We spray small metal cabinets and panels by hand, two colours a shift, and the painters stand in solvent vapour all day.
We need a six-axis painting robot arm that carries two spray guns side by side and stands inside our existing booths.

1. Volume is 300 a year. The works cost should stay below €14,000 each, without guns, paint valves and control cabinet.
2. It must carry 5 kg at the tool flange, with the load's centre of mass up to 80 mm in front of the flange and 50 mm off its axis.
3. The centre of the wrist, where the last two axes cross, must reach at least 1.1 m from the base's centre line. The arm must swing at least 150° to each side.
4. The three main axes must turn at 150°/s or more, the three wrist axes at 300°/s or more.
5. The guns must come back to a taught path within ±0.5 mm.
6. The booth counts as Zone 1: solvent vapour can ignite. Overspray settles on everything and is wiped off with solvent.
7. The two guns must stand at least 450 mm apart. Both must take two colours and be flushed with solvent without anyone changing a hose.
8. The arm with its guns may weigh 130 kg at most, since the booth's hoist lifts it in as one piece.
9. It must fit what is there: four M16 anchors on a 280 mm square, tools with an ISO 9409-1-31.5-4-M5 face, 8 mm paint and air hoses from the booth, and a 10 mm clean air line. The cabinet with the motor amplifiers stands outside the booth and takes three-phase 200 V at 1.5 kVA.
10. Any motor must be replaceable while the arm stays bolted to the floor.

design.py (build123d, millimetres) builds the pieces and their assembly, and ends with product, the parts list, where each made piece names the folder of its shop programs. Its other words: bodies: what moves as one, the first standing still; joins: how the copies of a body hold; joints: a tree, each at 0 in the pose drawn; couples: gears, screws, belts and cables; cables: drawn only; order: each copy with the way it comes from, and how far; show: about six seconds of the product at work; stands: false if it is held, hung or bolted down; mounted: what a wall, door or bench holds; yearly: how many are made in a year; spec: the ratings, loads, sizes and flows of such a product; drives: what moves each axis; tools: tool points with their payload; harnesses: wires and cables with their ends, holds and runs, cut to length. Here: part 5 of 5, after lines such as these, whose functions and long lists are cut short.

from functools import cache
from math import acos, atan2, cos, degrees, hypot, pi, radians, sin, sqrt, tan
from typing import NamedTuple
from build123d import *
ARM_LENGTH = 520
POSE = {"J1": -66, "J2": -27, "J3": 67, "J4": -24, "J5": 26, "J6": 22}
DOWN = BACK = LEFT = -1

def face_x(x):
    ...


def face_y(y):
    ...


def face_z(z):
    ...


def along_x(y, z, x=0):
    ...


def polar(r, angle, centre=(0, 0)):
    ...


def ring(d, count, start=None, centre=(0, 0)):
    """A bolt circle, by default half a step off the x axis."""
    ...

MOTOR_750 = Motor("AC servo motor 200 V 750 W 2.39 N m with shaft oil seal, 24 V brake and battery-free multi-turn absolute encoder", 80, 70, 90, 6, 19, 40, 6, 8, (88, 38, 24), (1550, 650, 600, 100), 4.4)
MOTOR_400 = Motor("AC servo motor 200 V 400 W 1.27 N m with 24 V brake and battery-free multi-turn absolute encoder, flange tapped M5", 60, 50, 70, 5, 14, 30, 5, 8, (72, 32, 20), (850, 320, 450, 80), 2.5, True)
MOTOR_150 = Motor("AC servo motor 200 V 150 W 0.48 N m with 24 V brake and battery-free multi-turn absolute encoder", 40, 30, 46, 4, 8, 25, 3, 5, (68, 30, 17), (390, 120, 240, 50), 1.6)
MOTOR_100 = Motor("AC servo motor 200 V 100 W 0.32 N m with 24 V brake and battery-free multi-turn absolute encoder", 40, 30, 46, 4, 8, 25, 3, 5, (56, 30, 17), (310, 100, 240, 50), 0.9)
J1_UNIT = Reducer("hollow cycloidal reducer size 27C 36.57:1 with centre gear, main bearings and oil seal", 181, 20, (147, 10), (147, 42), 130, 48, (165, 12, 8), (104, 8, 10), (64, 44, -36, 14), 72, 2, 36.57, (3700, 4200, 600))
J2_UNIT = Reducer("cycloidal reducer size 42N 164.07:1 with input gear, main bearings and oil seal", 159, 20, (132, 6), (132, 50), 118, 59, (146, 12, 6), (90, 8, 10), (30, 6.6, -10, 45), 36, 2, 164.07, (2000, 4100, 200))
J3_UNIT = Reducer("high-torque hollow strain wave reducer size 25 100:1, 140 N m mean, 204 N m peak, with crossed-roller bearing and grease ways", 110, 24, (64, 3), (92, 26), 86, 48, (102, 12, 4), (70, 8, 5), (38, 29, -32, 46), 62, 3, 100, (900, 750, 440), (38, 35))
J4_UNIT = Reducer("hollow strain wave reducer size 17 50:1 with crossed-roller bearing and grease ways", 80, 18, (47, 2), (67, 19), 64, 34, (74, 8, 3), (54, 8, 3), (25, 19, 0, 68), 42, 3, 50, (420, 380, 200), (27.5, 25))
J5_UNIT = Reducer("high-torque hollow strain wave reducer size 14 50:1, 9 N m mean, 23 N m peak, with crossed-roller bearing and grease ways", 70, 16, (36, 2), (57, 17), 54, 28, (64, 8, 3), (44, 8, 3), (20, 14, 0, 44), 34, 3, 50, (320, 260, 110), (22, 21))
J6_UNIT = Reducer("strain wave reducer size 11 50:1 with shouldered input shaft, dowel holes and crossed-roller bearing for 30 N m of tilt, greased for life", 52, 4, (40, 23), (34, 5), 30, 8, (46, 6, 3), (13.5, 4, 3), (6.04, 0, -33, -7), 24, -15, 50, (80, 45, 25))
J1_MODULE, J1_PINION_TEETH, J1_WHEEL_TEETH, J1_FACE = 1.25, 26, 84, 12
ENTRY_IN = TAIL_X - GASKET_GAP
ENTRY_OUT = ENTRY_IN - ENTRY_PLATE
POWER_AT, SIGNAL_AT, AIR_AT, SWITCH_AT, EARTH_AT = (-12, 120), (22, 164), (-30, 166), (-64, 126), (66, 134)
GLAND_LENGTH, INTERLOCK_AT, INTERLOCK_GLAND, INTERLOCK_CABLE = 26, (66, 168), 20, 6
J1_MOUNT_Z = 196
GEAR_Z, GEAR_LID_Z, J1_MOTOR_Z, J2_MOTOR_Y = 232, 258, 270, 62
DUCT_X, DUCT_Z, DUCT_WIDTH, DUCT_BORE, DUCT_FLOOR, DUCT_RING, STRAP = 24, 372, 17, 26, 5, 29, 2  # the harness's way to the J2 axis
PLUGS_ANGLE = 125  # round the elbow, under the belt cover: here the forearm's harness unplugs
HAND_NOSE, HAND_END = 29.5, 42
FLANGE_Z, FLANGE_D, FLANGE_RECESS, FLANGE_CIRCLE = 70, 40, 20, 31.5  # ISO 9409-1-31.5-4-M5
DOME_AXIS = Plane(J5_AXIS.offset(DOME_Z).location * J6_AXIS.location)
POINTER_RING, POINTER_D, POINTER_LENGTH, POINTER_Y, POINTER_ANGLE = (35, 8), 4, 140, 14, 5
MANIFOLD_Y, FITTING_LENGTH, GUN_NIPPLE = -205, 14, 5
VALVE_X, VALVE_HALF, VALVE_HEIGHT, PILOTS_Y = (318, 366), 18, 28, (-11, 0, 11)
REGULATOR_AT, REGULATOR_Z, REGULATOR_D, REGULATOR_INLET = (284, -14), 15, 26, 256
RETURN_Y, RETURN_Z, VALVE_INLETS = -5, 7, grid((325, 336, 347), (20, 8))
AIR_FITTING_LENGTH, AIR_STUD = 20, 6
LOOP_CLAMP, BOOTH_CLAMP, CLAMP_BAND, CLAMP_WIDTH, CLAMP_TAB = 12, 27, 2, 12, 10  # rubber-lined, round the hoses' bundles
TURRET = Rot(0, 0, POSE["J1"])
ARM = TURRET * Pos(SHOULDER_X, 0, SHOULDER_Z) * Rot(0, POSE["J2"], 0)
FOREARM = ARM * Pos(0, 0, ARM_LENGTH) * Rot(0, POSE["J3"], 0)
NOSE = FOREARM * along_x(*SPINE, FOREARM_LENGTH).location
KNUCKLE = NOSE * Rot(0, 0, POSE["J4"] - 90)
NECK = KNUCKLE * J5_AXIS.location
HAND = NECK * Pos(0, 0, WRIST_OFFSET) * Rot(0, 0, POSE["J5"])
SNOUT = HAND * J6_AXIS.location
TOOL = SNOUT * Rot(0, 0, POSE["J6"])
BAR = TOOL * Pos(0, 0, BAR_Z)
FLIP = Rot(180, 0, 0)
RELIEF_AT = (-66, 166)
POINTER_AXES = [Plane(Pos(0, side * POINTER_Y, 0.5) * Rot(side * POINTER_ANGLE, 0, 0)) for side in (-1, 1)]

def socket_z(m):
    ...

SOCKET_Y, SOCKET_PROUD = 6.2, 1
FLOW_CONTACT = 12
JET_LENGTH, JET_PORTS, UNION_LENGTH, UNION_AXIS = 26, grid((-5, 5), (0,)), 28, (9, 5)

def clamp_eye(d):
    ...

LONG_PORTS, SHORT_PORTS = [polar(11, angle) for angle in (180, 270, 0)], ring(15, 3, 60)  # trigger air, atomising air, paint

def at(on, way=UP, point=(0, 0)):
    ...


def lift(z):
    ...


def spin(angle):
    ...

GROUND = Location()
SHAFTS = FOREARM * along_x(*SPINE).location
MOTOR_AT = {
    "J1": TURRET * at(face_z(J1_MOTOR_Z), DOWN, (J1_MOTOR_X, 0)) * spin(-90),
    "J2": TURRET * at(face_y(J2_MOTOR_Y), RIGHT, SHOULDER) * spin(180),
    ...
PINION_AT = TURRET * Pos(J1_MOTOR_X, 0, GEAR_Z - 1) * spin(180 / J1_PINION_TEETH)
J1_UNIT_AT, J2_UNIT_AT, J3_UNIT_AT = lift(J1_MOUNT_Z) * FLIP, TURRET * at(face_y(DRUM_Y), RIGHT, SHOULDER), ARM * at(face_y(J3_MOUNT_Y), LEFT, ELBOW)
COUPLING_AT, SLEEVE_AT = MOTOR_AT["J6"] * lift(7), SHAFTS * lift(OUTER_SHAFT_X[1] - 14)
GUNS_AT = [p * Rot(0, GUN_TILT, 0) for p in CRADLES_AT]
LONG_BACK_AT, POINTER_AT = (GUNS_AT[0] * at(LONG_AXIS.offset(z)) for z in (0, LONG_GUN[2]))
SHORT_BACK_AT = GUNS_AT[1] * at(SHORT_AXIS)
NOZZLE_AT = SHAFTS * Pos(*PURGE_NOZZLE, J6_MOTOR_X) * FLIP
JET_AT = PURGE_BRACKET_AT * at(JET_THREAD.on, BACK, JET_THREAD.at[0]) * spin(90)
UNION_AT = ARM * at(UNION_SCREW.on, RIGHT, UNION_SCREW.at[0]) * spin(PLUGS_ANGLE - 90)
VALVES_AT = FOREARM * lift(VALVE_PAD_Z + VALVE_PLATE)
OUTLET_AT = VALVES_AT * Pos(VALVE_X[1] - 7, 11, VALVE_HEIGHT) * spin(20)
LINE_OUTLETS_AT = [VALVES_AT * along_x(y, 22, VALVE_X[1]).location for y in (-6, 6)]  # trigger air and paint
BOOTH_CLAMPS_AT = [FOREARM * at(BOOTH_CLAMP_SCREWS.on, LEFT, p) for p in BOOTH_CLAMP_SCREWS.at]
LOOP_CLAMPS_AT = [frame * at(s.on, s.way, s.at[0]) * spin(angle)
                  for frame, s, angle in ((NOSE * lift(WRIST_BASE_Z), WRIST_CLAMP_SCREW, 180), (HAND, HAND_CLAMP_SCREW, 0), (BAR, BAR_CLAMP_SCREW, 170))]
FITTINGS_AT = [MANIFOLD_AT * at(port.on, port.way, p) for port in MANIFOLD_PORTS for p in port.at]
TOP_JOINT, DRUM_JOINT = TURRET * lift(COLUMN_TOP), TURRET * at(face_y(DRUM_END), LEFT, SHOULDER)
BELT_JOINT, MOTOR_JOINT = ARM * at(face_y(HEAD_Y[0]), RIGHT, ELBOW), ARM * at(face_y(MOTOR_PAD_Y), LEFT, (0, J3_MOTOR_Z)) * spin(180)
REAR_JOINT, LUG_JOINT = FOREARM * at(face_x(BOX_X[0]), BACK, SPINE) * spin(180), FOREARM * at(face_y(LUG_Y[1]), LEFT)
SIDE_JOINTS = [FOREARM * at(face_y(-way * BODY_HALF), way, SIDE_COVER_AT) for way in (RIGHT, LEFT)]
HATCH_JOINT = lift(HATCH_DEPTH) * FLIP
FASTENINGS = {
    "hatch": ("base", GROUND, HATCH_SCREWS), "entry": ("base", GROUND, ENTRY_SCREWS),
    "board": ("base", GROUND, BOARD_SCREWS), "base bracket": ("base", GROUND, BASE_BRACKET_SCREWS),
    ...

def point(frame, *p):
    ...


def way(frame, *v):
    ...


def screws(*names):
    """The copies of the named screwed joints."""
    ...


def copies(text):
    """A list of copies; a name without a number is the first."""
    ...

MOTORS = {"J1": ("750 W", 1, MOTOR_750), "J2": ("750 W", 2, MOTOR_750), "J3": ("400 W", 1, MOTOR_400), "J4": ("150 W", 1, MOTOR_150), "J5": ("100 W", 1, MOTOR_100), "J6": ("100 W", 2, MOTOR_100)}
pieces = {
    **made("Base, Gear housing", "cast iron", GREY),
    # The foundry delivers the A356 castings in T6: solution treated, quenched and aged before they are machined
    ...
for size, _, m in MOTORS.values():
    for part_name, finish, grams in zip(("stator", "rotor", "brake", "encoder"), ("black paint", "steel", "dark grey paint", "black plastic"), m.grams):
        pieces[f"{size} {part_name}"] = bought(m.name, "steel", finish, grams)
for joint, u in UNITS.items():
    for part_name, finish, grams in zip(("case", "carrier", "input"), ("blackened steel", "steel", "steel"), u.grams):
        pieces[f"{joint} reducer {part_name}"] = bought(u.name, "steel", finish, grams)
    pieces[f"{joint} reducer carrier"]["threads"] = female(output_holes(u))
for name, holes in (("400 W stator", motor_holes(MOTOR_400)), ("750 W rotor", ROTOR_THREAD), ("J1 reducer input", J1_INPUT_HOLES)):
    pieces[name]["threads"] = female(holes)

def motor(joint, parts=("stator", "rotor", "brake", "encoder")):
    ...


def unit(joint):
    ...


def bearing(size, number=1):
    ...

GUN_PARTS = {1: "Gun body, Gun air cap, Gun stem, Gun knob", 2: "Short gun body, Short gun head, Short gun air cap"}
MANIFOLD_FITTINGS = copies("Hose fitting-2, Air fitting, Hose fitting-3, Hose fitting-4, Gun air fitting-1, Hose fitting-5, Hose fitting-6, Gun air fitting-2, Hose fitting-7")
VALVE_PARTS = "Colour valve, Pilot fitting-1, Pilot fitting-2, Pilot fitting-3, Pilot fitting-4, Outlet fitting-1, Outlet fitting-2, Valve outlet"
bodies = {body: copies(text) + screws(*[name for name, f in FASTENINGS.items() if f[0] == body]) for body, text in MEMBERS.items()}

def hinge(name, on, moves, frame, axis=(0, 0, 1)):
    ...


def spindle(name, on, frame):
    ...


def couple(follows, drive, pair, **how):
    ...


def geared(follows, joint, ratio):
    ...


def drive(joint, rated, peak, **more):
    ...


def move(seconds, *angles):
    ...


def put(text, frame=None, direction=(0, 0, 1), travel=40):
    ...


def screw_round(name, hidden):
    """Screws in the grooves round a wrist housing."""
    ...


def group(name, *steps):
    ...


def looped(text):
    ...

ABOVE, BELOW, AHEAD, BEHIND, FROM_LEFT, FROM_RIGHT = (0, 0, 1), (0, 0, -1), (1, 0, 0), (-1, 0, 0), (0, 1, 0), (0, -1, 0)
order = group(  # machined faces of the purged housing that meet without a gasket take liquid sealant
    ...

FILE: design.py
    group("upper arm", put("Upper arm"), put("J2 track", ARM, FROM_RIGHT)),
    put("@upper arm", ARM, FROM_RIGHT, 190), "J2 output", put("Outlet plug", ARM, FROM_RIGHT), put("Tie post-1, Tie post-2, Tie post-5, Hose union", ARM, FROM_RIGHT, 70), "union",
    group("cable duct", put("Cable duct"), put("J2 seal", TURRET, FROM_LEFT), put("Duct strap", TURRET, FROM_RIGHT), "duct strap"),
    put("Duct dowel-1, Duct dowel-2, Duct O-ring", TURRET, FROM_RIGHT), put("@cable duct", TURRET, FROM_RIGHT, 70), "duct",
    put(unit("J3"), ARM, FROM_LEFT, 120), "J3 case", put("J3 seal", ARM, FROM_LEFT), "J3 inlet", "J3 outlet", put("J3 buffer-1, J3 buffer-2", ARM), "J3 stops", put("Elbow pulley", ARM, FROM_RIGHT), "J3 pulley",
    group("elbow motor", put(motor("J3")), put("Elbow motor pulley", ARM, FROM_RIGHT), "J3 motor pulley"),
    put("@elbow motor", ARM, FROM_LEFT, 140), looped("Elbow belt"), "J3 motor",
    # forearm
    group("forearm", put("Forearm"), put("J3 track", FOREARM, FROM_RIGHT)),
    put("@forearm", FOREARM, FROM_LEFT, 60), "J3 output", put("Elbow tube", FOREARM, FROM_LEFT, 180), put("Tie post-3", FOREARM, FROM_LEFT, 90),
    # wrist, on the bench
    group("J6 reducer", put(unit("J6")), put("Gear shim-4", SNOUT, BELOW), put("Mitre gear-2", SNOUT, BELOW)),
    group("cross shaft", put("Cross shaft"), put(bearing("688", 3), NECK), put("Gear shim-3", NECK), put("Mitre gear-1", NECK)),
    group("driven bevel", put("Large bevel-2"), put(bearing("6005", 2), NECK)),
    group("quill", put("Quill"), put("Key-5", NECK, AHEAD)),
    group("J5 reducer", put(unit("J5")), put("@quill", NECK, ABOVE, 110)),
    group("tool flange", put("Tool flange"), put("Flange dowel-1, Flange dowel-2", TOOL, BELOW), put("Flange pin", TOOL)),
    # the bevels are pressed on while the far ends of quill and cross shaft still stand free on the anvil
    group("neck", put("Wrist collar"), put("J5 seal", NECK), put("@J5 reducer", NECK, ABOVE, 120), "J5 output", put("Bearing spacer", NECK, BELOW, 90), put("Bearing shim-4", NECK, BELOW),
          put("@driven bevel", NECK, BELOW), put(bearing("688", 2), NECK, BELOW), put("@cross shaft", NECK, ABOVE, 130), put("Gear shim-2", NECK, BELOW), put("Small bevel-2", NECK, BELOW),
          put("Hand", NECK), "J5 case", put("@J6 reducer", SNOUT), put("End ring", SNOUT), "J6 case", put("J6 seal", SNOUT), put("@tool flange", SNOUT), "flange",
          "J5 inlet", "hand inlet", "hand outlet", put("Loop clamp-2", HAND), "hand clamp"),
    group("inner shaft", put("Inner shaft"), put(bearing("688"), NOSE), put("Gear shim-1", NOSE), put("Small bevel-1", NOSE)),
    group("middle shaft", put("Middle shaft"), put("Shaft guide", NOSE, ABOVE, 80)),
    group("shafts", put("Large bevel-1"), put(bearing("6005"), NOSE, BELOW), put("@middle shaft", NOSE, BELOW), put("@inner shaft", NOSE, ABOVE, 490)),
    group("outer shaft", put("Outer shaft"), put("Shaft bush", NOSE, BELOW), put(bearing("6805"), NOSE, BELOW), put("Outer circlip-2", NOSE, BELOW), put("Key-4", SHAFTS, AHEAD)),
    group("wrist base", put("Wrist base"), put("J4 seal", NOSE), "J4 outlet"),
    group("wrist", put("Knuckle"), put("Bearing shim-1", NOSE, BELOW), put("@shafts", NOSE, BELOW), put("Bearing shim-2", NOSE, BELOW, 460), put(unit("J4"), NOSE, BELOW, 460), "J4 case",
          put("@wrist base", NOSE, BELOW, 460), "J4 output", put("Shaft sleeve", NOSE, BELOW, 400), put("@outer shaft", NOSE, BELOW, 390), "sleeve", put("Key-2, Key-3", NOSE, BELOW),
          put("Bearing shim-3", NECK, ABOVE, 80), put("@neck", NECK, ABOVE, 90), *screw_round("collar", {3: 210}),
          put("Cap O-ring", KNUCKLE * at(DOME_AXIS)), put("Knuckle cap", KNUCKLE * at(DOME_AXIS)), "cap", "J4 inlet", "J5 outlet", "knuckle inlet", "knuckle outlet"),
    put("@wrist", FOREARM, AHEAD, 420), *screw_round("wrist base", {0: 226, 2: 314, 4: 180}),
    # wrist motors
    put("Key-1", FOREARM, BEHIND, 100), put("Outer pulley", FOREARM, BEHIND, 100), put("Outer circlip-1", FOREARM, BEHIND, 100),
    put("Middle pulley", FOREARM, BEHIND, 100), put("Middle circlip", FOREARM, BEHIND, 100),
    *[group(f"{joint} motor", put(f"Motor plate-{k}"), put(motor(joint), FOREARM, BEHIND), f"{joint} motor", put(f"Wrist motor pulley-{k}", FOREARM, AHEAD), f"{joint} motor pulley")
      for k, joint in ((1, "J4"), (2, "J5"))],
    put("@J4 motor", FOREARM, BEHIND, 100), put("@J5 motor", FOREARM, BEHIND, 100), looped("Wrist belt-1, Wrist belt-2"), "motor plate", put("Motor standoff-1, Motor standoff-2", FOREARM, BEHIND, 120),
    group("J6 motor", put("Rear motor plate"), put("Tie post-4", FOREARM, AHEAD), put("Hose fitting", FOREARM, BEHIND), put(motor("J6"), FOREARM, BEHIND), "J6 motor", put("Coupling", FOREARM, AHEAD), "coupling"),
    put("@J6 motor", FOREARM, BEHIND, 70), "J6 plate",
    # entry plate, harness and covers
    group("entry plate", put("Entry plate"), put("Supply gland-1, Supply gland-2, Interlock gland", GROUND, BEHIND), put("Air inlet, Relief valve", GROUND, BEHIND),
          put("Pressure switch, Board standoff-1, Board standoff-2, Board standoff-3, Board standoff-4", GROUND, AHEAD), put("Encoder board", GROUND, AHEAD), "board", "earth"),
    put("Entry gasket", GROUND, BEHIND), put("@entry plate", GROUND, BEHIND, 190), "entry", "plate earth", "base earth",
    put("Motor gasket", MOTOR_JOINT), put("Motor cover", MOTOR_JOINT), "motor cover",
    put("Belt gasket", BELT_JOINT, travel=60), put("Belt cover", BELT_JOINT, travel=60), "belt cover",
    put("Lid gasket", LUG_JOINT), put("Elbow lid", LUG_JOINT), "lid",
    put("Rear gasket", REAR_JOINT, travel=100), put("Rear cover", REAR_JOINT, travel=100), "rear cover",
    put("Side gasket-1", SIDE_JOINTS[0]), put("Side cover-1", SIDE_JOINTS[0]), "right side", put("Side gasket-2", SIDE_JOINTS[1]), put("Side cover-2", SIDE_JOINTS[1]), "left side",
    put("Duct gasket", TURRET, FROM_RIGHT), put("Cable cover", TURRET, FROM_RIGHT), "cable cover", "cover tail",
    put("Drum gasket", DRUM_JOINT, travel=90), put("Drum cover", DRUM_JOINT, travel=90), "drum cover",
    put("Top gasket", TOP_JOINT, travel=27), put("Top cover", TOP_JOINT, travel=27), "top cover",
    put("Hatch gasket", HATCH_JOINT), put("Hatch plate", HATCH_JOINT), "hatch",
    # paint equipment, in the booth
    group("valves", put("Valve plate"), put(VALVE_PARTS, FOREARM), put("Paint regulator", FOREARM), "valves"), put("@valves", FOREARM), "valve plate", "valve earth",
    put("Loop clamp-1, Booth hose clamp-1, Booth hose clamp-2", FOREARM, FROM_LEFT), "wrist clamp", "booth clamps",
    put("Tool adapter", TOOL), "adapter",
    *[group(f"gun {k}", put(f"Gun bracket-{k}"), put(parts, GUNS_AT[0], BEHIND), f"gun {k}") for k, parts in GUN_PARTS.items()],
    group("pointer", put("Pointer ring"), *[put(f"Pointer rod-{k}", POINTER_AT * at(axis), BELOW, POINTER_LENGTH + 10) for k, axis in enumerate(POINTER_AXES, 1)]),
    group("manifold", put("Manifold"), *[put(copy, frame) for copy, frame in zip(MANIFOLD_FITTINGS, FITTINGS_AT)]),
    group("bar", put("Gun bar"), put("@manifold", BAR, BELOW), "manifold", "bar earth", put("Loop clamp-3", BAR, BELOW), "bar clamp",
          put("Gun rod-1, Gun rod-2", BAR), "rods", put("Rod collar-1, Rod collar-2", BAR, travel=80), "rod collar 1", "rod collar 2",
          put("@gun 1", BAR, travel=60), "pivot 1", put("@gun 2", BAR, travel=60), "pivot 2"),
    put("@bar", BAR), "bar", put("@pointer", POINTER_AT), "pointer")["steps"]


# ================================================================ wiring
def socket(joint, side, plug):
    size, number, m = MOTORS[joint]
    frame = MOTOR_AT[joint]
    return {"on": f"{size} brake-{number}", "by": plug, "at": point(frame, m.square / 2 + SOCKET_PROUD, side * SOCKET_Y, socket_z(m)),
            "out": way(frame, *AHEAD), "row": way(frame, *ABOVE), "fitted_in_place": True, "keyed": f"marker sleeve {joint} and the length of its branch"}


def entry(copy, by, p, depth, out=AHEAD, **more):
    return {"on": copy, "by": by, "at": [ENTRY_IN + depth, *p], "out": list(out), **more}


def tie(copy, frame, p, along):
    return {"tie": copy, "at": point(frame, *p), "along": way(frame, *along)}


def via(frame, *points):
    return [point(frame, *p) for p in points]


def tied(*run):
    return {"via": list(run), "cover": "ties"}


def screened_pair(axis, start, start_pin, end, end_pin):
    """An encoder's serial line: the screen's drain wire, then the twisted pair."""
    cores = (("FG", "green", 0), (f"PS{axis}_P", "blue", 0.01), (f"PS{axis}_N", "white", 0.01))
    return {"kind": "3x0.08 screened robot cable, twisted pair and drain", "d": 1.9, "from": start, "to": end,
            "cores": [[net, str(start_pin + k), str(end_pin + k), colour, amps] for k, (net, colour, amps) in enumerate(cores)]}


def potted_cores(copy, p, lay):
    """A supply cable's cores, where they come out of its gland."""
    return entry(copy, "lead", p, 6, pins={str(n): [ENTRY_IN + 6, p[0] + u, p[1] + v] for n, (u, v) in enumerate(lay, 1)})


def board_plug(ref):
    return {"board": "Encoder board-1", "ref": ref, "keyed": f"marker sleeve {ref}"}


def inline(plugs, frame, out, other, body, **more):
    """One half of each plug pair; the harness `other` has the second."""
    return {name: {"by": by, "mates": f"{other}.{name}", "at": point(frame, *p), "out": way(frame, *out), "row": way(frame, *FROM_LEFT), "body": body, "keyed": f"marker sleeve {name}", **more}
            for name, (by, p) in plugs.items()}


PHASE_WIRE = {MOTOR_750: "AWG18", MOTOR_400: "AWG20", MOTOR_150: "AWG24", MOTOR_100: "AWG24"}
ENCODER_SUPPLY = [("+5V", "AWG26 PTFE red", 0.1), ("GND", "AWG26 PTFE black", 0.1)]  # an encoder's third pin stays free
ARM_AXES, WRIST_AXES = ("J1", "J2", "J3"), ("J4", "J5", "J6")


def motor_wires(joint, start, start_pin, end, end_pin):
    """Phases, earth and brake pair, on the six pins after those given."""
    m = MOTORS[joint][2]
    leads = [(f"{joint}_{net}", f"{PHASE_WIRE[m]} PTFE 600 V {colour}", m.amps) for net, colour in (("U", "red"), ("V", "white"), ("W", "blue"))]
    leads += [("PE", f"{PHASE_WIRE[m]} PTFE 600 V green-yellow", 0), (f"{joint}_BRAKE", "AWG26 PTFE brown", 0.3), ("BRAKE_0V", "AWG26 PTFE grey", 0.3)]
    return [[net, f"{start}.{start_pin + k}", f"{end}.{end_pin + k}", wire, amps] for k, (net, wire, amps) in enumerate(leads, 1)]


def encoder_wires(start, start_pin, end, end_pin):
    return [[net, f"{start}.{start_pin + k}", f"{end}.{end_pin + k}", wire, amps] for k, (net, wire, amps) in enumerate(ENCODER_SUPPLY, 1)]


def motor_plugs(joints):
    return {f"{joint} {name}": socket(joint, side, plug) for joint in joints for name, side, plug in (("power", 1, "Micro-Fit 2x3"), ("encoder", -1, "DF11 2x3"))}


def purge_hose(start, end):
    return {"kind": "PU hose 4x2.5", "d": 4, "from": start, "to": end}


def purge_port(copy, frame, p, out=ABOVE):
    return {"on": copy, "by": "fitting", "at": point(frame, *p), "out": way(frame, *out)}


tail_wires, arm_wires, arm_pairs, forearm_wires, forearm_pairs = [["PE", "power.37", "earth.1", "AWG16 PTFE green-yellow", 0]], [], [], [], []
for k, (arm, wrist) in enumerate(zip(ARM_AXES, WRIST_AXES)):
    pin = 6 * k
    tail_wires += motor_wires(arm, "power", pin, "arm motors", pin) + motor_wires(wrist, "power", 18 + pin, "wrist motors", pin)
    arm_wires += motor_wires(arm, "arm motors", pin, f"{arm} power", 0) + motor_wires(wrist, "wrist motors", pin, f"elbow {wrist}", 0)
    arm_wires += encoder_wires("arm encoders", pin, f"{arm} encoder", 0) + encoder_wires("wrist encoders", pin, "elbow encoders", pin)
    arm_pairs += [screened_pair(k + 1, "arm encoders", pin + 4, f"{arm} encoder", 4), screened_pair(k + 4, "wrist encoders", pin + 4, "elbow encoders", pin + 4)]
    forearm_wires += motor_wires(wrist, f"elbow {wrist}", 0, f"{wrist} power", 0) + encoder_wires("elbow encoders", pin, f"{wrist} encoder", 0)
    forearm_pairs.append(screened_pair(k + 4, "elbow encoders", pin + 4, f"{wrist} encoder", 4))

BASE_PLUGS = {"arm motors": ("Mini-Fit 2x9", (-112, -14, 122)), "wrist motors": ("Micro-Fit 2x9", (-112, -14, 106))}
ELBOW_PLUGS = {**{f"elbow {joint}": ("Micro-Fit 2x3", (0, 34 + 12 * k, 20)) for k, joint in enumerate(WRIST_AXES)},
               "elbow encoders": ("DF11 2x9", (0, 46, 32))}
ELBOW_ENDS = [*[f"elbow {joint}" for joint in WRIST_AXES], "elbow encoders", "union"]
PLUGS_AT = BELT_JOINT * spin(PLUGS_ANGLE - 90)
POWER_TAILS = {
    "name": "Power tails", "after": screws("earth")[0],
    "ends": {"power": potted_cores("Supply gland-1", POWER_AT, [(0, 0), *ring(6, 6), *ring(12, 12), *ring(18, 18)]),
             "earth": entry(screws("earth")[0], "ring M5", EARTH_AT, 0, FROM_RIGHT, row=list(AHEAD)), **inline(BASE_PLUGS, GROUND, BEHIND, "Arm harness", "base", fitted_in_place=True)},
    "runs": [["power", 44, "arm motors"], ["power", 50, "wrist motors"], ["power", 95, [-146, 12, 128], "earth"]],
    "wires": tail_wires}
SIGNAL_HARNESS = {  # it stays on the entry plate, apart from the motor leads
    "name": "Signal harness", "after": screws("board")[-1],
    "ends": {"signal": potted_cores("Supply gland-2", SIGNAL_AT, [*ring(9, 7), *ring(17, 15)]), "trunk": board_plug("J1")},
    "runs": [["signal", 118, [-146, 26, 147], [-131, 24, 110], "trunk"]],
    "wires": [[net, f"signal.{pin}", f"trunk.{pin}", f"AWG22 PTFE {colour}", 0.3] for pin, (net, colour) in enumerate([("+5V", "red"), ("GND", "black")] * 2, 1)],
    "cables": [screened_pair(axis, "signal", 2 + 3 * axis, "trunk", 2 + 3 * axis) for axis in range(1, 7)]}
INTERLOCK = {  # intrinsically safe: each loop keeps its own screen and jacket up to its contact
    "name": "Interlock cable", "after": screws("board")[-1],
    "ends": {"cabinet": {"by": "open", "at": [-262, 100, 1], "out": list(ABOVE)},
             "pressure": entry("Pressure switch-1", "solder", (SWITCH_AT[0], SWITCH_AT[1] + 6), 34, fitted_in_place=True),
             "flow": entry("Relief valve-1", "solder", (RELIEF_AT[0], RELIEF_AT[1] - 4), FLOW_CONTACT, fitted_in_place=True)},
    "holds": {"gland": {"by": "Interlock gland-1", "at": [ENTRY_OUT - 5, *INTERLOCK_AT], "along": list(AHEAD)}, "fork": {"at": [-148, -8, 174], "along": [0, -0.95, -0.3]}},
    "runs": [{"via": ["cabinet", 215, "gland", 96, [-152, 40, 176], "fork"], "cover": "blue sleeve"}, ["fork", 140, [-135, -38, 148], [-112, -52, 138], "pressure"], ["fork", 75, "flow"]],
    "cables": [{"kind": "blue 2x0.14 screened cable", "d": 2.6, "from": "cabinet", "to": end,
                "cores": [[f"{end.upper()}_{pin}", str(2 * k + pin), str(pin), "blue", 0.01] for pin in (1, 2)]} for k, end in enumerate(("pressure", "flow"))]}
ARM_HARNESS = {
    "name": "Arm harness", "after": "@entry plate",
    "ends": {
        **inline(BASE_PLUGS, GROUND, AHEAD, "Power tails", "base"), "arm encoders": board_plug("J2"), "wrist encoders": board_plug("J3"), **motor_plugs(ARM_AXES),
        **inline(ELBOW_PLUGS, PLUGS_AT, BEHIND, "Forearm harness", "upper arm", fitted_in_place=True),
        "air": entry("Air inlet-1", "fitting", AIR_AT, 1), "union": purge_port("Hose union-1", UNION_AT, (-UNION_LENGTH / 2, *UNION_AXIS), BEHIND),
        **{f"jet {end}": purge_port("Purge jet-1", JET_AT, (*p, JET_LENGTH)) for end, p in zip(("in", "out"), JET_PORTS)}},
    "holds": {
        "plate": {"at": [-58, -18, 100], "along": [0.8, -0.55, -0.2]},
        "base": tie("Cable bracket-1", GROUND, (-15.5, 0, 58), ABOVE),
        "turret": tie("Cable bracket-2", TURRET, (15.5, 0, 335), ABOVE),
        "drum": {"at": point(TURRET, 215, 165, 343), "along": way(TURRET, 0.8, 0.6, 0)},
        "duct": tie("Duct strap-1", TURRET, (106, -116.5, DUCT_Z), AHEAD),
        "hub": tie("Tie post-1", ARM, (-1, -44, 63), ABOVE),
        "beam": {"at": point(ARM, -10, -15, 290), "along": way(ARM, *ABOVE)},
        "head": tie("Tie post-2", ARM, (-49.5, -90, 485), (-0.15, -0.25, 0.95))},
    "runs": [
        ["arm motors", 53, "plate"], ["wrist motors", 49, "plate"], ["air", 160, [-153, -33, 152], [-135, -42, 110], [-100, -30, 92], "plate"],
        ["arm encoders", 130, "plate"], ["wrist encoders", 135, "plate"],
        tied("plate", 272, [-30, -40, 95], [20, -70, 80], [45, -40, 45], [5, -10, 28], "base"),  # a loop, so that the entry plate draws out for plugs and board
        ["base", 296, [0, 0, 140], [0, 0, 255], "turret"],
        *[tied("turret", length, *via(TURRET, (8, 25, 368), (-25, 70, 366)), f"J1 {plug}") for plug, length in (("power", 160), ("encoder", 175))],
        *[tied("turret", 270, *via(TURRET, (30, 35, 362), (60, 78, 355), (110, 90, 362), (138, 110, 385)), f"J2 {plug}") for plug in ("power", "encoder")],
        tied("turret", 280, *via(TURRET, (30, 35, 362), (60, 78, 350), (120, 98, 346), (170, 125, 345)), "drum"), ["drum", 75, "jet in"], ["drum", 71, "jet out"],
        tied("turret", 215, *via(TURRET, (16, -18, 364), (19, -65, DUCT_Z), (25, -103, DUCT_Z), (55, -119, DUCT_Z)), "duct"),
        ["duct", 206, *via(TURRET, (165, -115, 378), (200, -85, 392)), "hub"],
        tied("hub", 240, "beam"), ["beam", 110, "J3 power"], ["beam", 115, "J3 encoder"],
        tied("beam", 238, *via(ARM, (-40, -20, 380), (-40, -32, 422), (-40, -58, 440), (-43, -80, 457)), "head"),
        *[["head", length, end] for end, length in zip(ELBOW_ENDS, (66, 74, 84, 75, 77))]],
    "wires": arm_wires,
    "cables": [*arm_pairs, purge_hose("air", "jet in"), purge_hose("jet out", "union")]}

FOREARM_HARNESS = {  # its plugs pass the J3 reducer's bore, so it comes off with the forearm
    "name": "Forearm harness", "after": "@entry plate",
    "ends": {**inline(ELBOW_PLUGS, PLUGS_AT, AHEAD, "Arm harness", "upper arm"), **motor_plugs(WRIST_AXES),
             "union": purge_port("Hose union-1", UNION_AT, (UNION_LENGTH / 2, *UNION_AXIS), AHEAD), "purge": purge_port("Hose fitting-1", NOZZLE_AT, (0, 0, FITTING_LENGTH))},
    "holds": {
        "head": tie("Tie post-5", ARM, (49.5, -96, ARM_LENGTH), (0, -0.2, -1)),
        "lug": tie("Tie post-3", FOREARM, (8.5, 36, 23), (0, 0.4, 0.9)),
        "box": tie("Tie post-4", FOREARM, (10, 34, 112), (-1, 0, -0.1))},
    "runs": [
        *[[end, length, "head"] for end, length in zip(ELBOW_ENDS, (88, 102, 114, 102, 105))],
        ["head", 255, *via(ARM, (40, -105, 495), (18, -113, 491), (2, -110, 510), (0, -92, ARM_LENGTH), (0, 0, ARM_LENGTH)), "lug"],
        ["lug", 115, *via(FOREARM, (22, 46, 60), (29, 40, 92)), "box"],
        *[["box", length, end] for end, length in {"J4 power": 105, "J4 encoder": 115, "J5 power": 55, "J5 encoder": 55, "J6 power": 100, "J6 encoder": 105}.items()],
        ["box", 125, *via(FOREARM, (-50, 12, 109)), "purge"]],
    "wires": forearm_wires,
    "cables": [*forearm_pairs, purge_hose("union", "purge")]}


def hoses(name, sizes, starts, ends, runs, colour="clear", **holds):
    """Hoses between ports (copy, frame of its mouth)."""
    ports = {f"{key} {k}": port for key, group in (("in", starts), ("out", ends)) for k, port in enumerate(group)}
    return {"name": name, "holds": holds, "runs": runs,
            "ends": {key: {"on": copy, "by": "fitting", "at": point(mouth, 0, 0, 0), "out": way(mouth, *ABOVE)} for key, (copy, mouth) in ports.items()},
            "cables": [{"kind": f"{colour} {HOSE[d]}", "d": d, "from": f"in {k}", "to": f"out {k}"} for k, d in enumerate(sizes)]}


def manifold_port(k):
    return MANIFOLD_FITTINGS[k], FITTINGS_AT[k] * lift(AIR_FITTING_LENGTH if k % 3 == 1 else FITTING_LENGTH)


def gun_ports(copy, back, places):
    return [(copy, back * at(face_z(-GUN_NIPPLE), DOWN, p)) for p in places]


HOSE = {4: "PFA hose 4x2.5", 6: "PU hose 6x4", 8: "PU hose 8x5.5"}  # the thick wall keeps the spray air open in the wrist's loops
LINES, WRIST_LINES, GUN_LINES = range(3), (4, 8, 4), (4, 6, 4)  # trigger air, spray air (300 l/min a gun), paint
# Paint and solvent go from the colour valve through the regulator to the guns, so a flush cleans all three.
VALVE_PORTS = [("Outlet fitting-1", LINE_OUTLETS_AT[0] * lift(10)), ("Valve outlet-1", OUTLET_AT * along_x(0, 15, 62).location), ("Outlet fitting-2", LINE_OUTLETS_AT[1] * lift(10))]
GUN_HOSES = [  # the guns' clear ones run along the bar
    hoses("Regulator hose", [4], [("Colour valve-1", VALVES_AT * at(face_x(VALVE_X[0]), BACK, (8, 22)))],
          [("Paint regulator-1", VALVES_AT * at(face_x(REGULATOR_INLET), BACK, (REGULATOR_AT[1], REGULATOR_Z)))],
          [["in 0", 190, *via(VALVES_AT, (250, 12, 32), (208, 0, 24)), "out 0"]], "yellow"),
    hoses("Return hose", [4], [("Paint regulator-1", VALVES_AT * at(face_y(RETURN_Y), LEFT, (REGULATOR_AT[0], RETURN_Z)))],
          [("Colour valve-1", VALVES_AT * at(face_x(VALVE_X[0]), BACK, (14, RETURN_Z)))], [["in 0", 46, "out 0"]]),
    hoses("Gun 1 hoses", GUN_LINES, [manifold_port(3 + k) for k in LINES], gun_ports("Gun body-1", LONG_BACK_AT, LONG_PORTS),
          [[f"in {k}", length, *via(BAR, p), f"out {k}"] for k, (length, p) in enumerate(((165, (-52, -256, -12)), (148, (-40, -272, -4)), (122, (-32, -252, 4))))]),
    hoses("Gun 2 hoses", GUN_LINES, [manifold_port(6 + k) for k in LINES], gun_ports("Short gun body-1", SHORT_BACK_AT, SHORT_PORTS),
          [*[[f"in {k}", length, "first"] for k, length in enumerate((135, 145, 127))], ["first", 202, "middle"], ["middle", 91, "last"], *[["last", length, f"out {k}"] for k, length in enumerate((135, 135, 125))]],
          **{name: tie("Gun bar-1", BAR, (-18, y, 6), FROM_LEFT) for name, y in (("first", -100), ("middle", 100), ("last", 190))})]


def earth_ring(name, out, number=0):
    _, frame, s = FASTENINGS[name]
    seat = frame * at(s.on, s.way, s.at[number])
    return {"on": screws(name)[number], "by": f"ring M{s.d}", "at": point(seat, 0, 0, 0), "out": way(frame, *out), "row": way(seat, *ABOVE)}


def bond(name, wire, start, end, *run):
    return {"name": name, "ends": {"a": start, "b": end}, "runs": [["a", *run, "b"]], "wires": [["PE", "a.1", "b.1", wire, 0]]}


EARTH_LEADS = [  # their rings lie on spots that are masked from the paint
    bond("Earth strap", "4 mm2 flex green-yellow", earth_ring("plate earth", FROM_RIGHT), earth_ring("base earth", FROM_RIGHT), 85),
    bond("Site earth lead", "4 mm2 flex green-yellow", earth_ring("base earth", FROM_LEFT, 1), {"by": "open", "at": [-270, 75, 2.2], "out": list(AHEAD)}, 125)]


def loop_clamp(number):
    frame = LOOP_CLAMPS_AT[number - 1]
    return {"by": f"Loop clamp-{number}", "at": point(frame, 0, *clamp_eye(LOOP_CLAMP)), "along": way(frame, *AHEAD)}


# Paint, both airs and the guns' earth cross the wrist as one tied bundle. A clamp on the hand's end guides it: one loop takes J4 and J5,
# and a second winds round the flange with J6, held close to its axis. The clamps keep pull and twist from the fittings
WRIST_BUNDLE = hoses("Wrist bundle", WRIST_LINES, VALVE_PORTS, [manifold_port(k) for k in LINES], [
    *[[end, length, "side"] for end, length in {"in 0": 135, "in 1": 145, "in 2": 125, "valve earth": 124}.items()],
    tied("side", 530, *via(HAND, (155, 105, 20)), "hand"), tied("hand", 350, *via(HAND, (-70, -20, 150)), "bar"), tied("bar", 76, "fork"),
    *[["fork", length, end] for end, length in {"out 0": 96, "out 1": 88, "out 2": 95, "bar earth": 65}.items()]],
    side=loop_clamp(1), hand=loop_clamp(2), bar=loop_clamp(3), fork={"at": point(BAR, -42, -100, -14), "along": way(BAR, *polar(1, -70), 0)})
WRIST_BUNDLE["ends"] |= {"valve earth": earth_ring("valve earth", AHEAD), "bar earth": earth_ring("bar earth", FROM_LEFT)}
WRIST_BUNDLE["wires"] = [["PE", "valve earth.1", "bar earth.1", "0.75 mm2 flex clear", 0]]


def supply_cable(name, inlet, p, length, floor):
    """In its conduit, through the booth's floor to the controller."""
    # Its cores go on through the gland's potting as the power tails or the signal harness
    return {"name": name, "ends": {"robot": {"on": inlet, "by": "mould", "at": [ENTRY_OUT - 26, *p], "out": list(BEHIND)}, "cabinet": {"by": "open", "at": floor, "out": list(ABOVE)}},
            "runs": [{"via": ["robot", length, "cabinet"], "cover": "grey conduit 23"}], "cables": [{"kind": "screened multicore robot cable", "d": 15, "from": "robot", "to": "cabinet"}]}


SUPPLY_CABLES = [supply_cable("Power cable", "Supply gland-1", POWER_AT, 178, [-298, -12, 1]), supply_cable("Encoder cable", "Supply gland-2", SIGNAL_AT, 232, [-312, 30, 1])]


def trail(d, finish, lane, start, hanging):
    """One of the booth's own hoses: from the valve block through both clamps on the forearm, and free behind the elbow."""
    beside = 7 * (d < 8)
    u, v = polar(11.4, 60 * lane - 150) if d < 8 else polar(8.1, 60 * lane - 120)
    lead, eye = via(VALVES_AT, *start) + via(FOREARM, (250, 82 + v, 158 - u)), clamp_eye(BOOTH_CLAMP)
    clamped = [point(frame, 0, eye[0] + u, eye[1] + v) for frame in BOOTH_CLAMPS_AT]
    stations = [("forearm", p) for p in lead + clamped + via(FOREARM, (-30, 94 + v, 105 - u))]
    stations += [("upper arm", point(TURRET, -150 - 5 * lane - beside, 70 - 4 * lane, 925))] + [("turret", p) for p in via(TURRET * Pos(0, beside), *hanging)]
    points = [Vector(*p) for _, p in stations]
    ways = [way(FOREARM, *BEHIND) if p in clamped else (points[min(k + 1, len(points) - 1)] - points[max(k - 1, 0)]).normalized() for k, (_, p) in enumerate(stations)]
    return {"d": d, "finish": finish, "through": [[body, p, [round(c, 3) for c in w]] for (body, p), w in zip(stations, ways)]}


BLUE, GREEN, RED, YELLOW = "#3f9fd0", "#3fa060", "#e0452c", "#e6cf2a"
HANGING = [[(-198, 5, 985), (-199, 28, 1130)], [(-208, -3, 985), (-222, 5, 1130)]]
HANGING += [[(-180 - 8 * k, -20, 760), (-158 - 8 * k, -46, 465), (-194 - 8 * k, -69, 340), (-225 - 15 * k, -95 - 15 * k, 307 - 25 * k)] for k in range(4)]
# Six hoses bring two colours, solvent, flushing air, spray air and trigger air; four clear ones pilot the valves
BOOTH_HOSES = [trail(8, f"{colour} plastic", lane, [(x, VALVE_HALF + 5, z), (x - 4, 54, z - 12)], HANGING[lane]) for lane, (colour, (x, z)) in enumerate(zip((BLUE, GREEN, BLUE, GREEN, RED, YELLOW), VALVE_INLETS))]
BOOTH_HOSES += [trail(4, "clear", 2 + k, [(VALVE_X[1] + 10, y, 11), (398 - 5 * k, y + 10, 11), (394 - 5 * k, 46, 2), (350, 72, -24 - 6 * k)], HANGING[2 + k]) for k, y in enumerate(PILOTS_Y)]
BOOTH_HOSES += [trail(4, "clear", 5, [(VALVE_X[1] - 7, VALVE_HALF + 10, 8), (354, 58, -6), (320, 78, -45)], HANGING[5])]

product = {
    "name": "Six-axis painting robot",
    "yearly": 300,
    "pieces": pieces,
    "bodies": bodies,
    # The glue on bearings, pointer and stop pin is retaining compound, which the pressed bevels and seal tracks take too
    "joins": [[*copies(pair), how] for how, pairs in {
        "press": ["J1 seal, Base", "Tube seal, Gear housing", "J2 seal, Cable duct", "J3 seal, Upper arm", "J4 seal, Wrist base", "J5 seal, Wrist collar", "J6 seal, End ring",
                  "J2 track, Upper arm", "J3 track, Forearm", "Swivel tube, Base", "Duct dowel-1, Turret", "Duct dowel-2, Turret", "Housing dowel-1, Gear housing", "Housing dowel-2, Gear housing",
                  "Flange pin, Tool flange", "Flange dowel-1, Tool flange", "Flange dowel-2, Tool flange",
                  "Elbow tube, Forearm", "Shaft bush, Outer shaft", "Shaft guide, Middle shaft", "Middle shaft, Large bevel-1", "Quill, Large bevel-2",
                  "6005 inner ring-1, Large bevel-1", "6005 inner ring-2, Large bevel-2", "688 outer ring-1, Large bevel-1", "688 outer ring-2, Large bevel-2", "688 outer ring-3, Quill",
                  "Inner shaft, Small bevel-1", "Cross shaft, Small bevel-2", "Cross shaft, Mitre gear-1", "J6 reducer input, Mitre gear-2"],
        "snap": ["Outer circlip-1, Outer shaft", "Outer circlip-2, Outer shaft", "Middle circlip, Middle shaft"],
        "glue": ["Stop pin, Base", "Pointer rod-1, Pointer ring", "Pointer rod-2, Pointer ring",
                 "6805 inner ring, Outer shaft", "688 inner ring-1, Inner shaft", "688 inner ring-2, Cross shaft", "688 inner ring-3, Cross shaft"]}.items() for pair in pairs],
    "joints": [
        hinge("J1", "base", "turret", lift(J1_MOUNT_Z)), hinge("J2", "turret", "upper arm", ARM, FROM_LEFT), hinge("J3", "upper arm", "forearm", FOREARM, FROM_LEFT),
        hinge("J4", "forearm", "knuckle", KNUCKLE), hinge("J5", "knuckle", "hand", HAND), hinge("J6", "hand", "tool", TOOL * lift(HAND_END)),
        spindle("J1 input", "turret", lift(GEAR_Z)), spindle("J1 rotor", "turret", PINION_AT), spindle("J2 rotor", "turret", MOTOR_AT["J2"] * FLIP),
        spindle("J3 input", "upper arm", J3_UNIT_AT), spindle("J3 rotor", "upper arm", MOTOR_AT["J3"] * FLIP),
        spindle("J4 input", "forearm", SLEEVE_AT), spindle("J4 rotor", "forearm", MOTOR_AT["J4"]),
        spindle("J5 input", "knuckle", NECK), spindle("J5 shaft", "knuckle", KNUCKLE), spindle("J5 rotor", "forearm", MOTOR_AT["J5"]),
        spindle("J6 input", "hand", SNOUT), spindle("J6 shaft", "hand", HAND), spindle("J6 rotor", "knuckle", KNUCKLE)],
    # The wrist is a differential: the J5 motor follows J4 too, the J6 motor J4 and J5; each couple names one driver
    "couples": [
        geared("J1 input", "J1", J1_UNIT.ratio), couple("J1 rotor", "J1 input", "Pinion, Centre gear", ratio=-J1_WHEEL_TEETH / J1_PINION_TEETH),
        geared("J2 rotor", "J2", J2_UNIT.ratio),
        geared("J3 input", "J3", J3_UNIT.ratio), couple("J3 rotor", "J3 input", "Elbow motor pulley, Elbow pulley", belt="Elbow belt-1"),
        geared("J4 input", "J4", -J4_UNIT.ratio), couple("J4 rotor", "J4 input", "Wrist motor pulley-1, Outer pulley", belt="Wrist belt-1"),
        geared("J5 input", "J5", -J5_UNIT.ratio), couple("J5 shaft", "J5 input", "Large bevel-1, Large bevel-2", ratio=1),
        couple("J5 rotor", "J5 shaft", "Wrist motor pulley-2, Middle pulley", belt="Wrist belt-2"),
        geared("J6 input", "J6", -J6_UNIT.ratio), couple("J6 shaft", "J6 input", "Mitre gear-1, Mitre gear-2", ratio=1),
        couple("J6 rotor", "J6 shaft", "Small bevel-1, Small bevel-2", ratio=1)],
    # Ratings: the motor's torque through its gearing at 80% (J4: 65%), or the reducer's own limit where that is lower.
    "drives": [drive("J1", 225, 600), drive("J2", 310, 810), drive("J3", 140, 204), drive("J4", 20, 34), drive("J5", 9, 23, **{"with": "J4"}), drive("J6", 3.5, 8.3, **{"with": "J4"})],
    "tools": [{"on": "Tool flange-1", "at": point(TOOL, 0, 0, FLANGE_Z), "payload_kg": 5}],
    "harnesses": [POWER_TAILS, ARM_HARNESS, FOREARM_HARNESS, SIGNAL_HARNESS, INTERLOCK, WRIST_BUNDLE, *GUN_HOSES, *EARTH_LEADS, *SUPPLY_CABLES],
    # Supply rails, all from the controller cabinet (3 x 200 V, 1.5 kVA); every plug lies inside the purged housing:
    #   200 V three-phase, one servo amplifier a motor, power cable cores 1-36: J1 and J2 4.4 A (13 A peak) on AWG18,
    #     J3 2.5 A (8 A peak) on AWG20, J4 1.6 A and J5 and J6 0.9 A on AWG24, each with its own earth. Core 37 earths the entry plate,
    #     a strap the base, and a lead the gun bar; the base has an outside terminal for the booth's 4 mm2 earth.
    #   24 V 1.8 A from the brake board, one switched output and one AWG26 pair for each 0.3 A brake, in its motor's plug.
    #   5 V 0.6 A, encoder cable (up to 5 m) cores 1-4 of AWG22, to the encoder board and on AWG26 to the six encoders; their pairs reach the amplifiers'
    #     serial inputs by cores 5-22, each with its screen, which runs unbroken from the encoder's case to the cabinet's earth.
    #   The Ex ia loops of pressure switch and exhaust flow contact go by the blue interlock cable to the purge board's barriers. The purge
    #     air is piped to the two dead ends, 45 l/min to the forearm's motor box and 15 l/min to the J2 drum, and comes back to the exhaust
    #     in the base; the board times that flow for 4 minutes before it allows power. It and the stop buttons on cabinet and pendant
    #     open the amplifiers' contactor, which also lets the brakes close.
    #   The solenoids for pilot, trigger and spray air stand in the cabinet, outside the booth.
    "cables": BOOTH_HOSES,  # hoses that the booth's fitter hangs from the ceiling; they go on to the paint kitchen
    "order": order,
    "show": [
        move(1.1, -70, -5, 23, 21, -54, -3), move(1.2, 70, -5, 23, -21, 54, 3), move(0.4, 70, 14, 16, -31, 64, 16), move(1.2, -70, 14, 16, 31, -64, -16),
        move(0.4, -70, 34, 8, 26, -62, -22), move(1, 40, 34, 8, -34, 53, 29), move(0.6, 40, 10, 25, -34, 53, 115), move(1, *POSE.values())],
    "stands": False,
    "mounted": ["Base-1"],
    "spec": {"grams": 113000,  # 110 kg for the arm, and 3 kg of bar, guns and valves
             "mates": [["Tool flange-1", f"PCD {FLANGE_CIRCLE}"]],
             "flows": [{"of": medium, "bar": 5, "bore": 2, **{end: point(FITTINGS_AT[k + port], 0, 0, FITTING_LENGTH - 2) for end, port in (("in", 0), ("out", 6))}}
                       for k, medium in enumerate(("air", "air", "paint"))]},
}
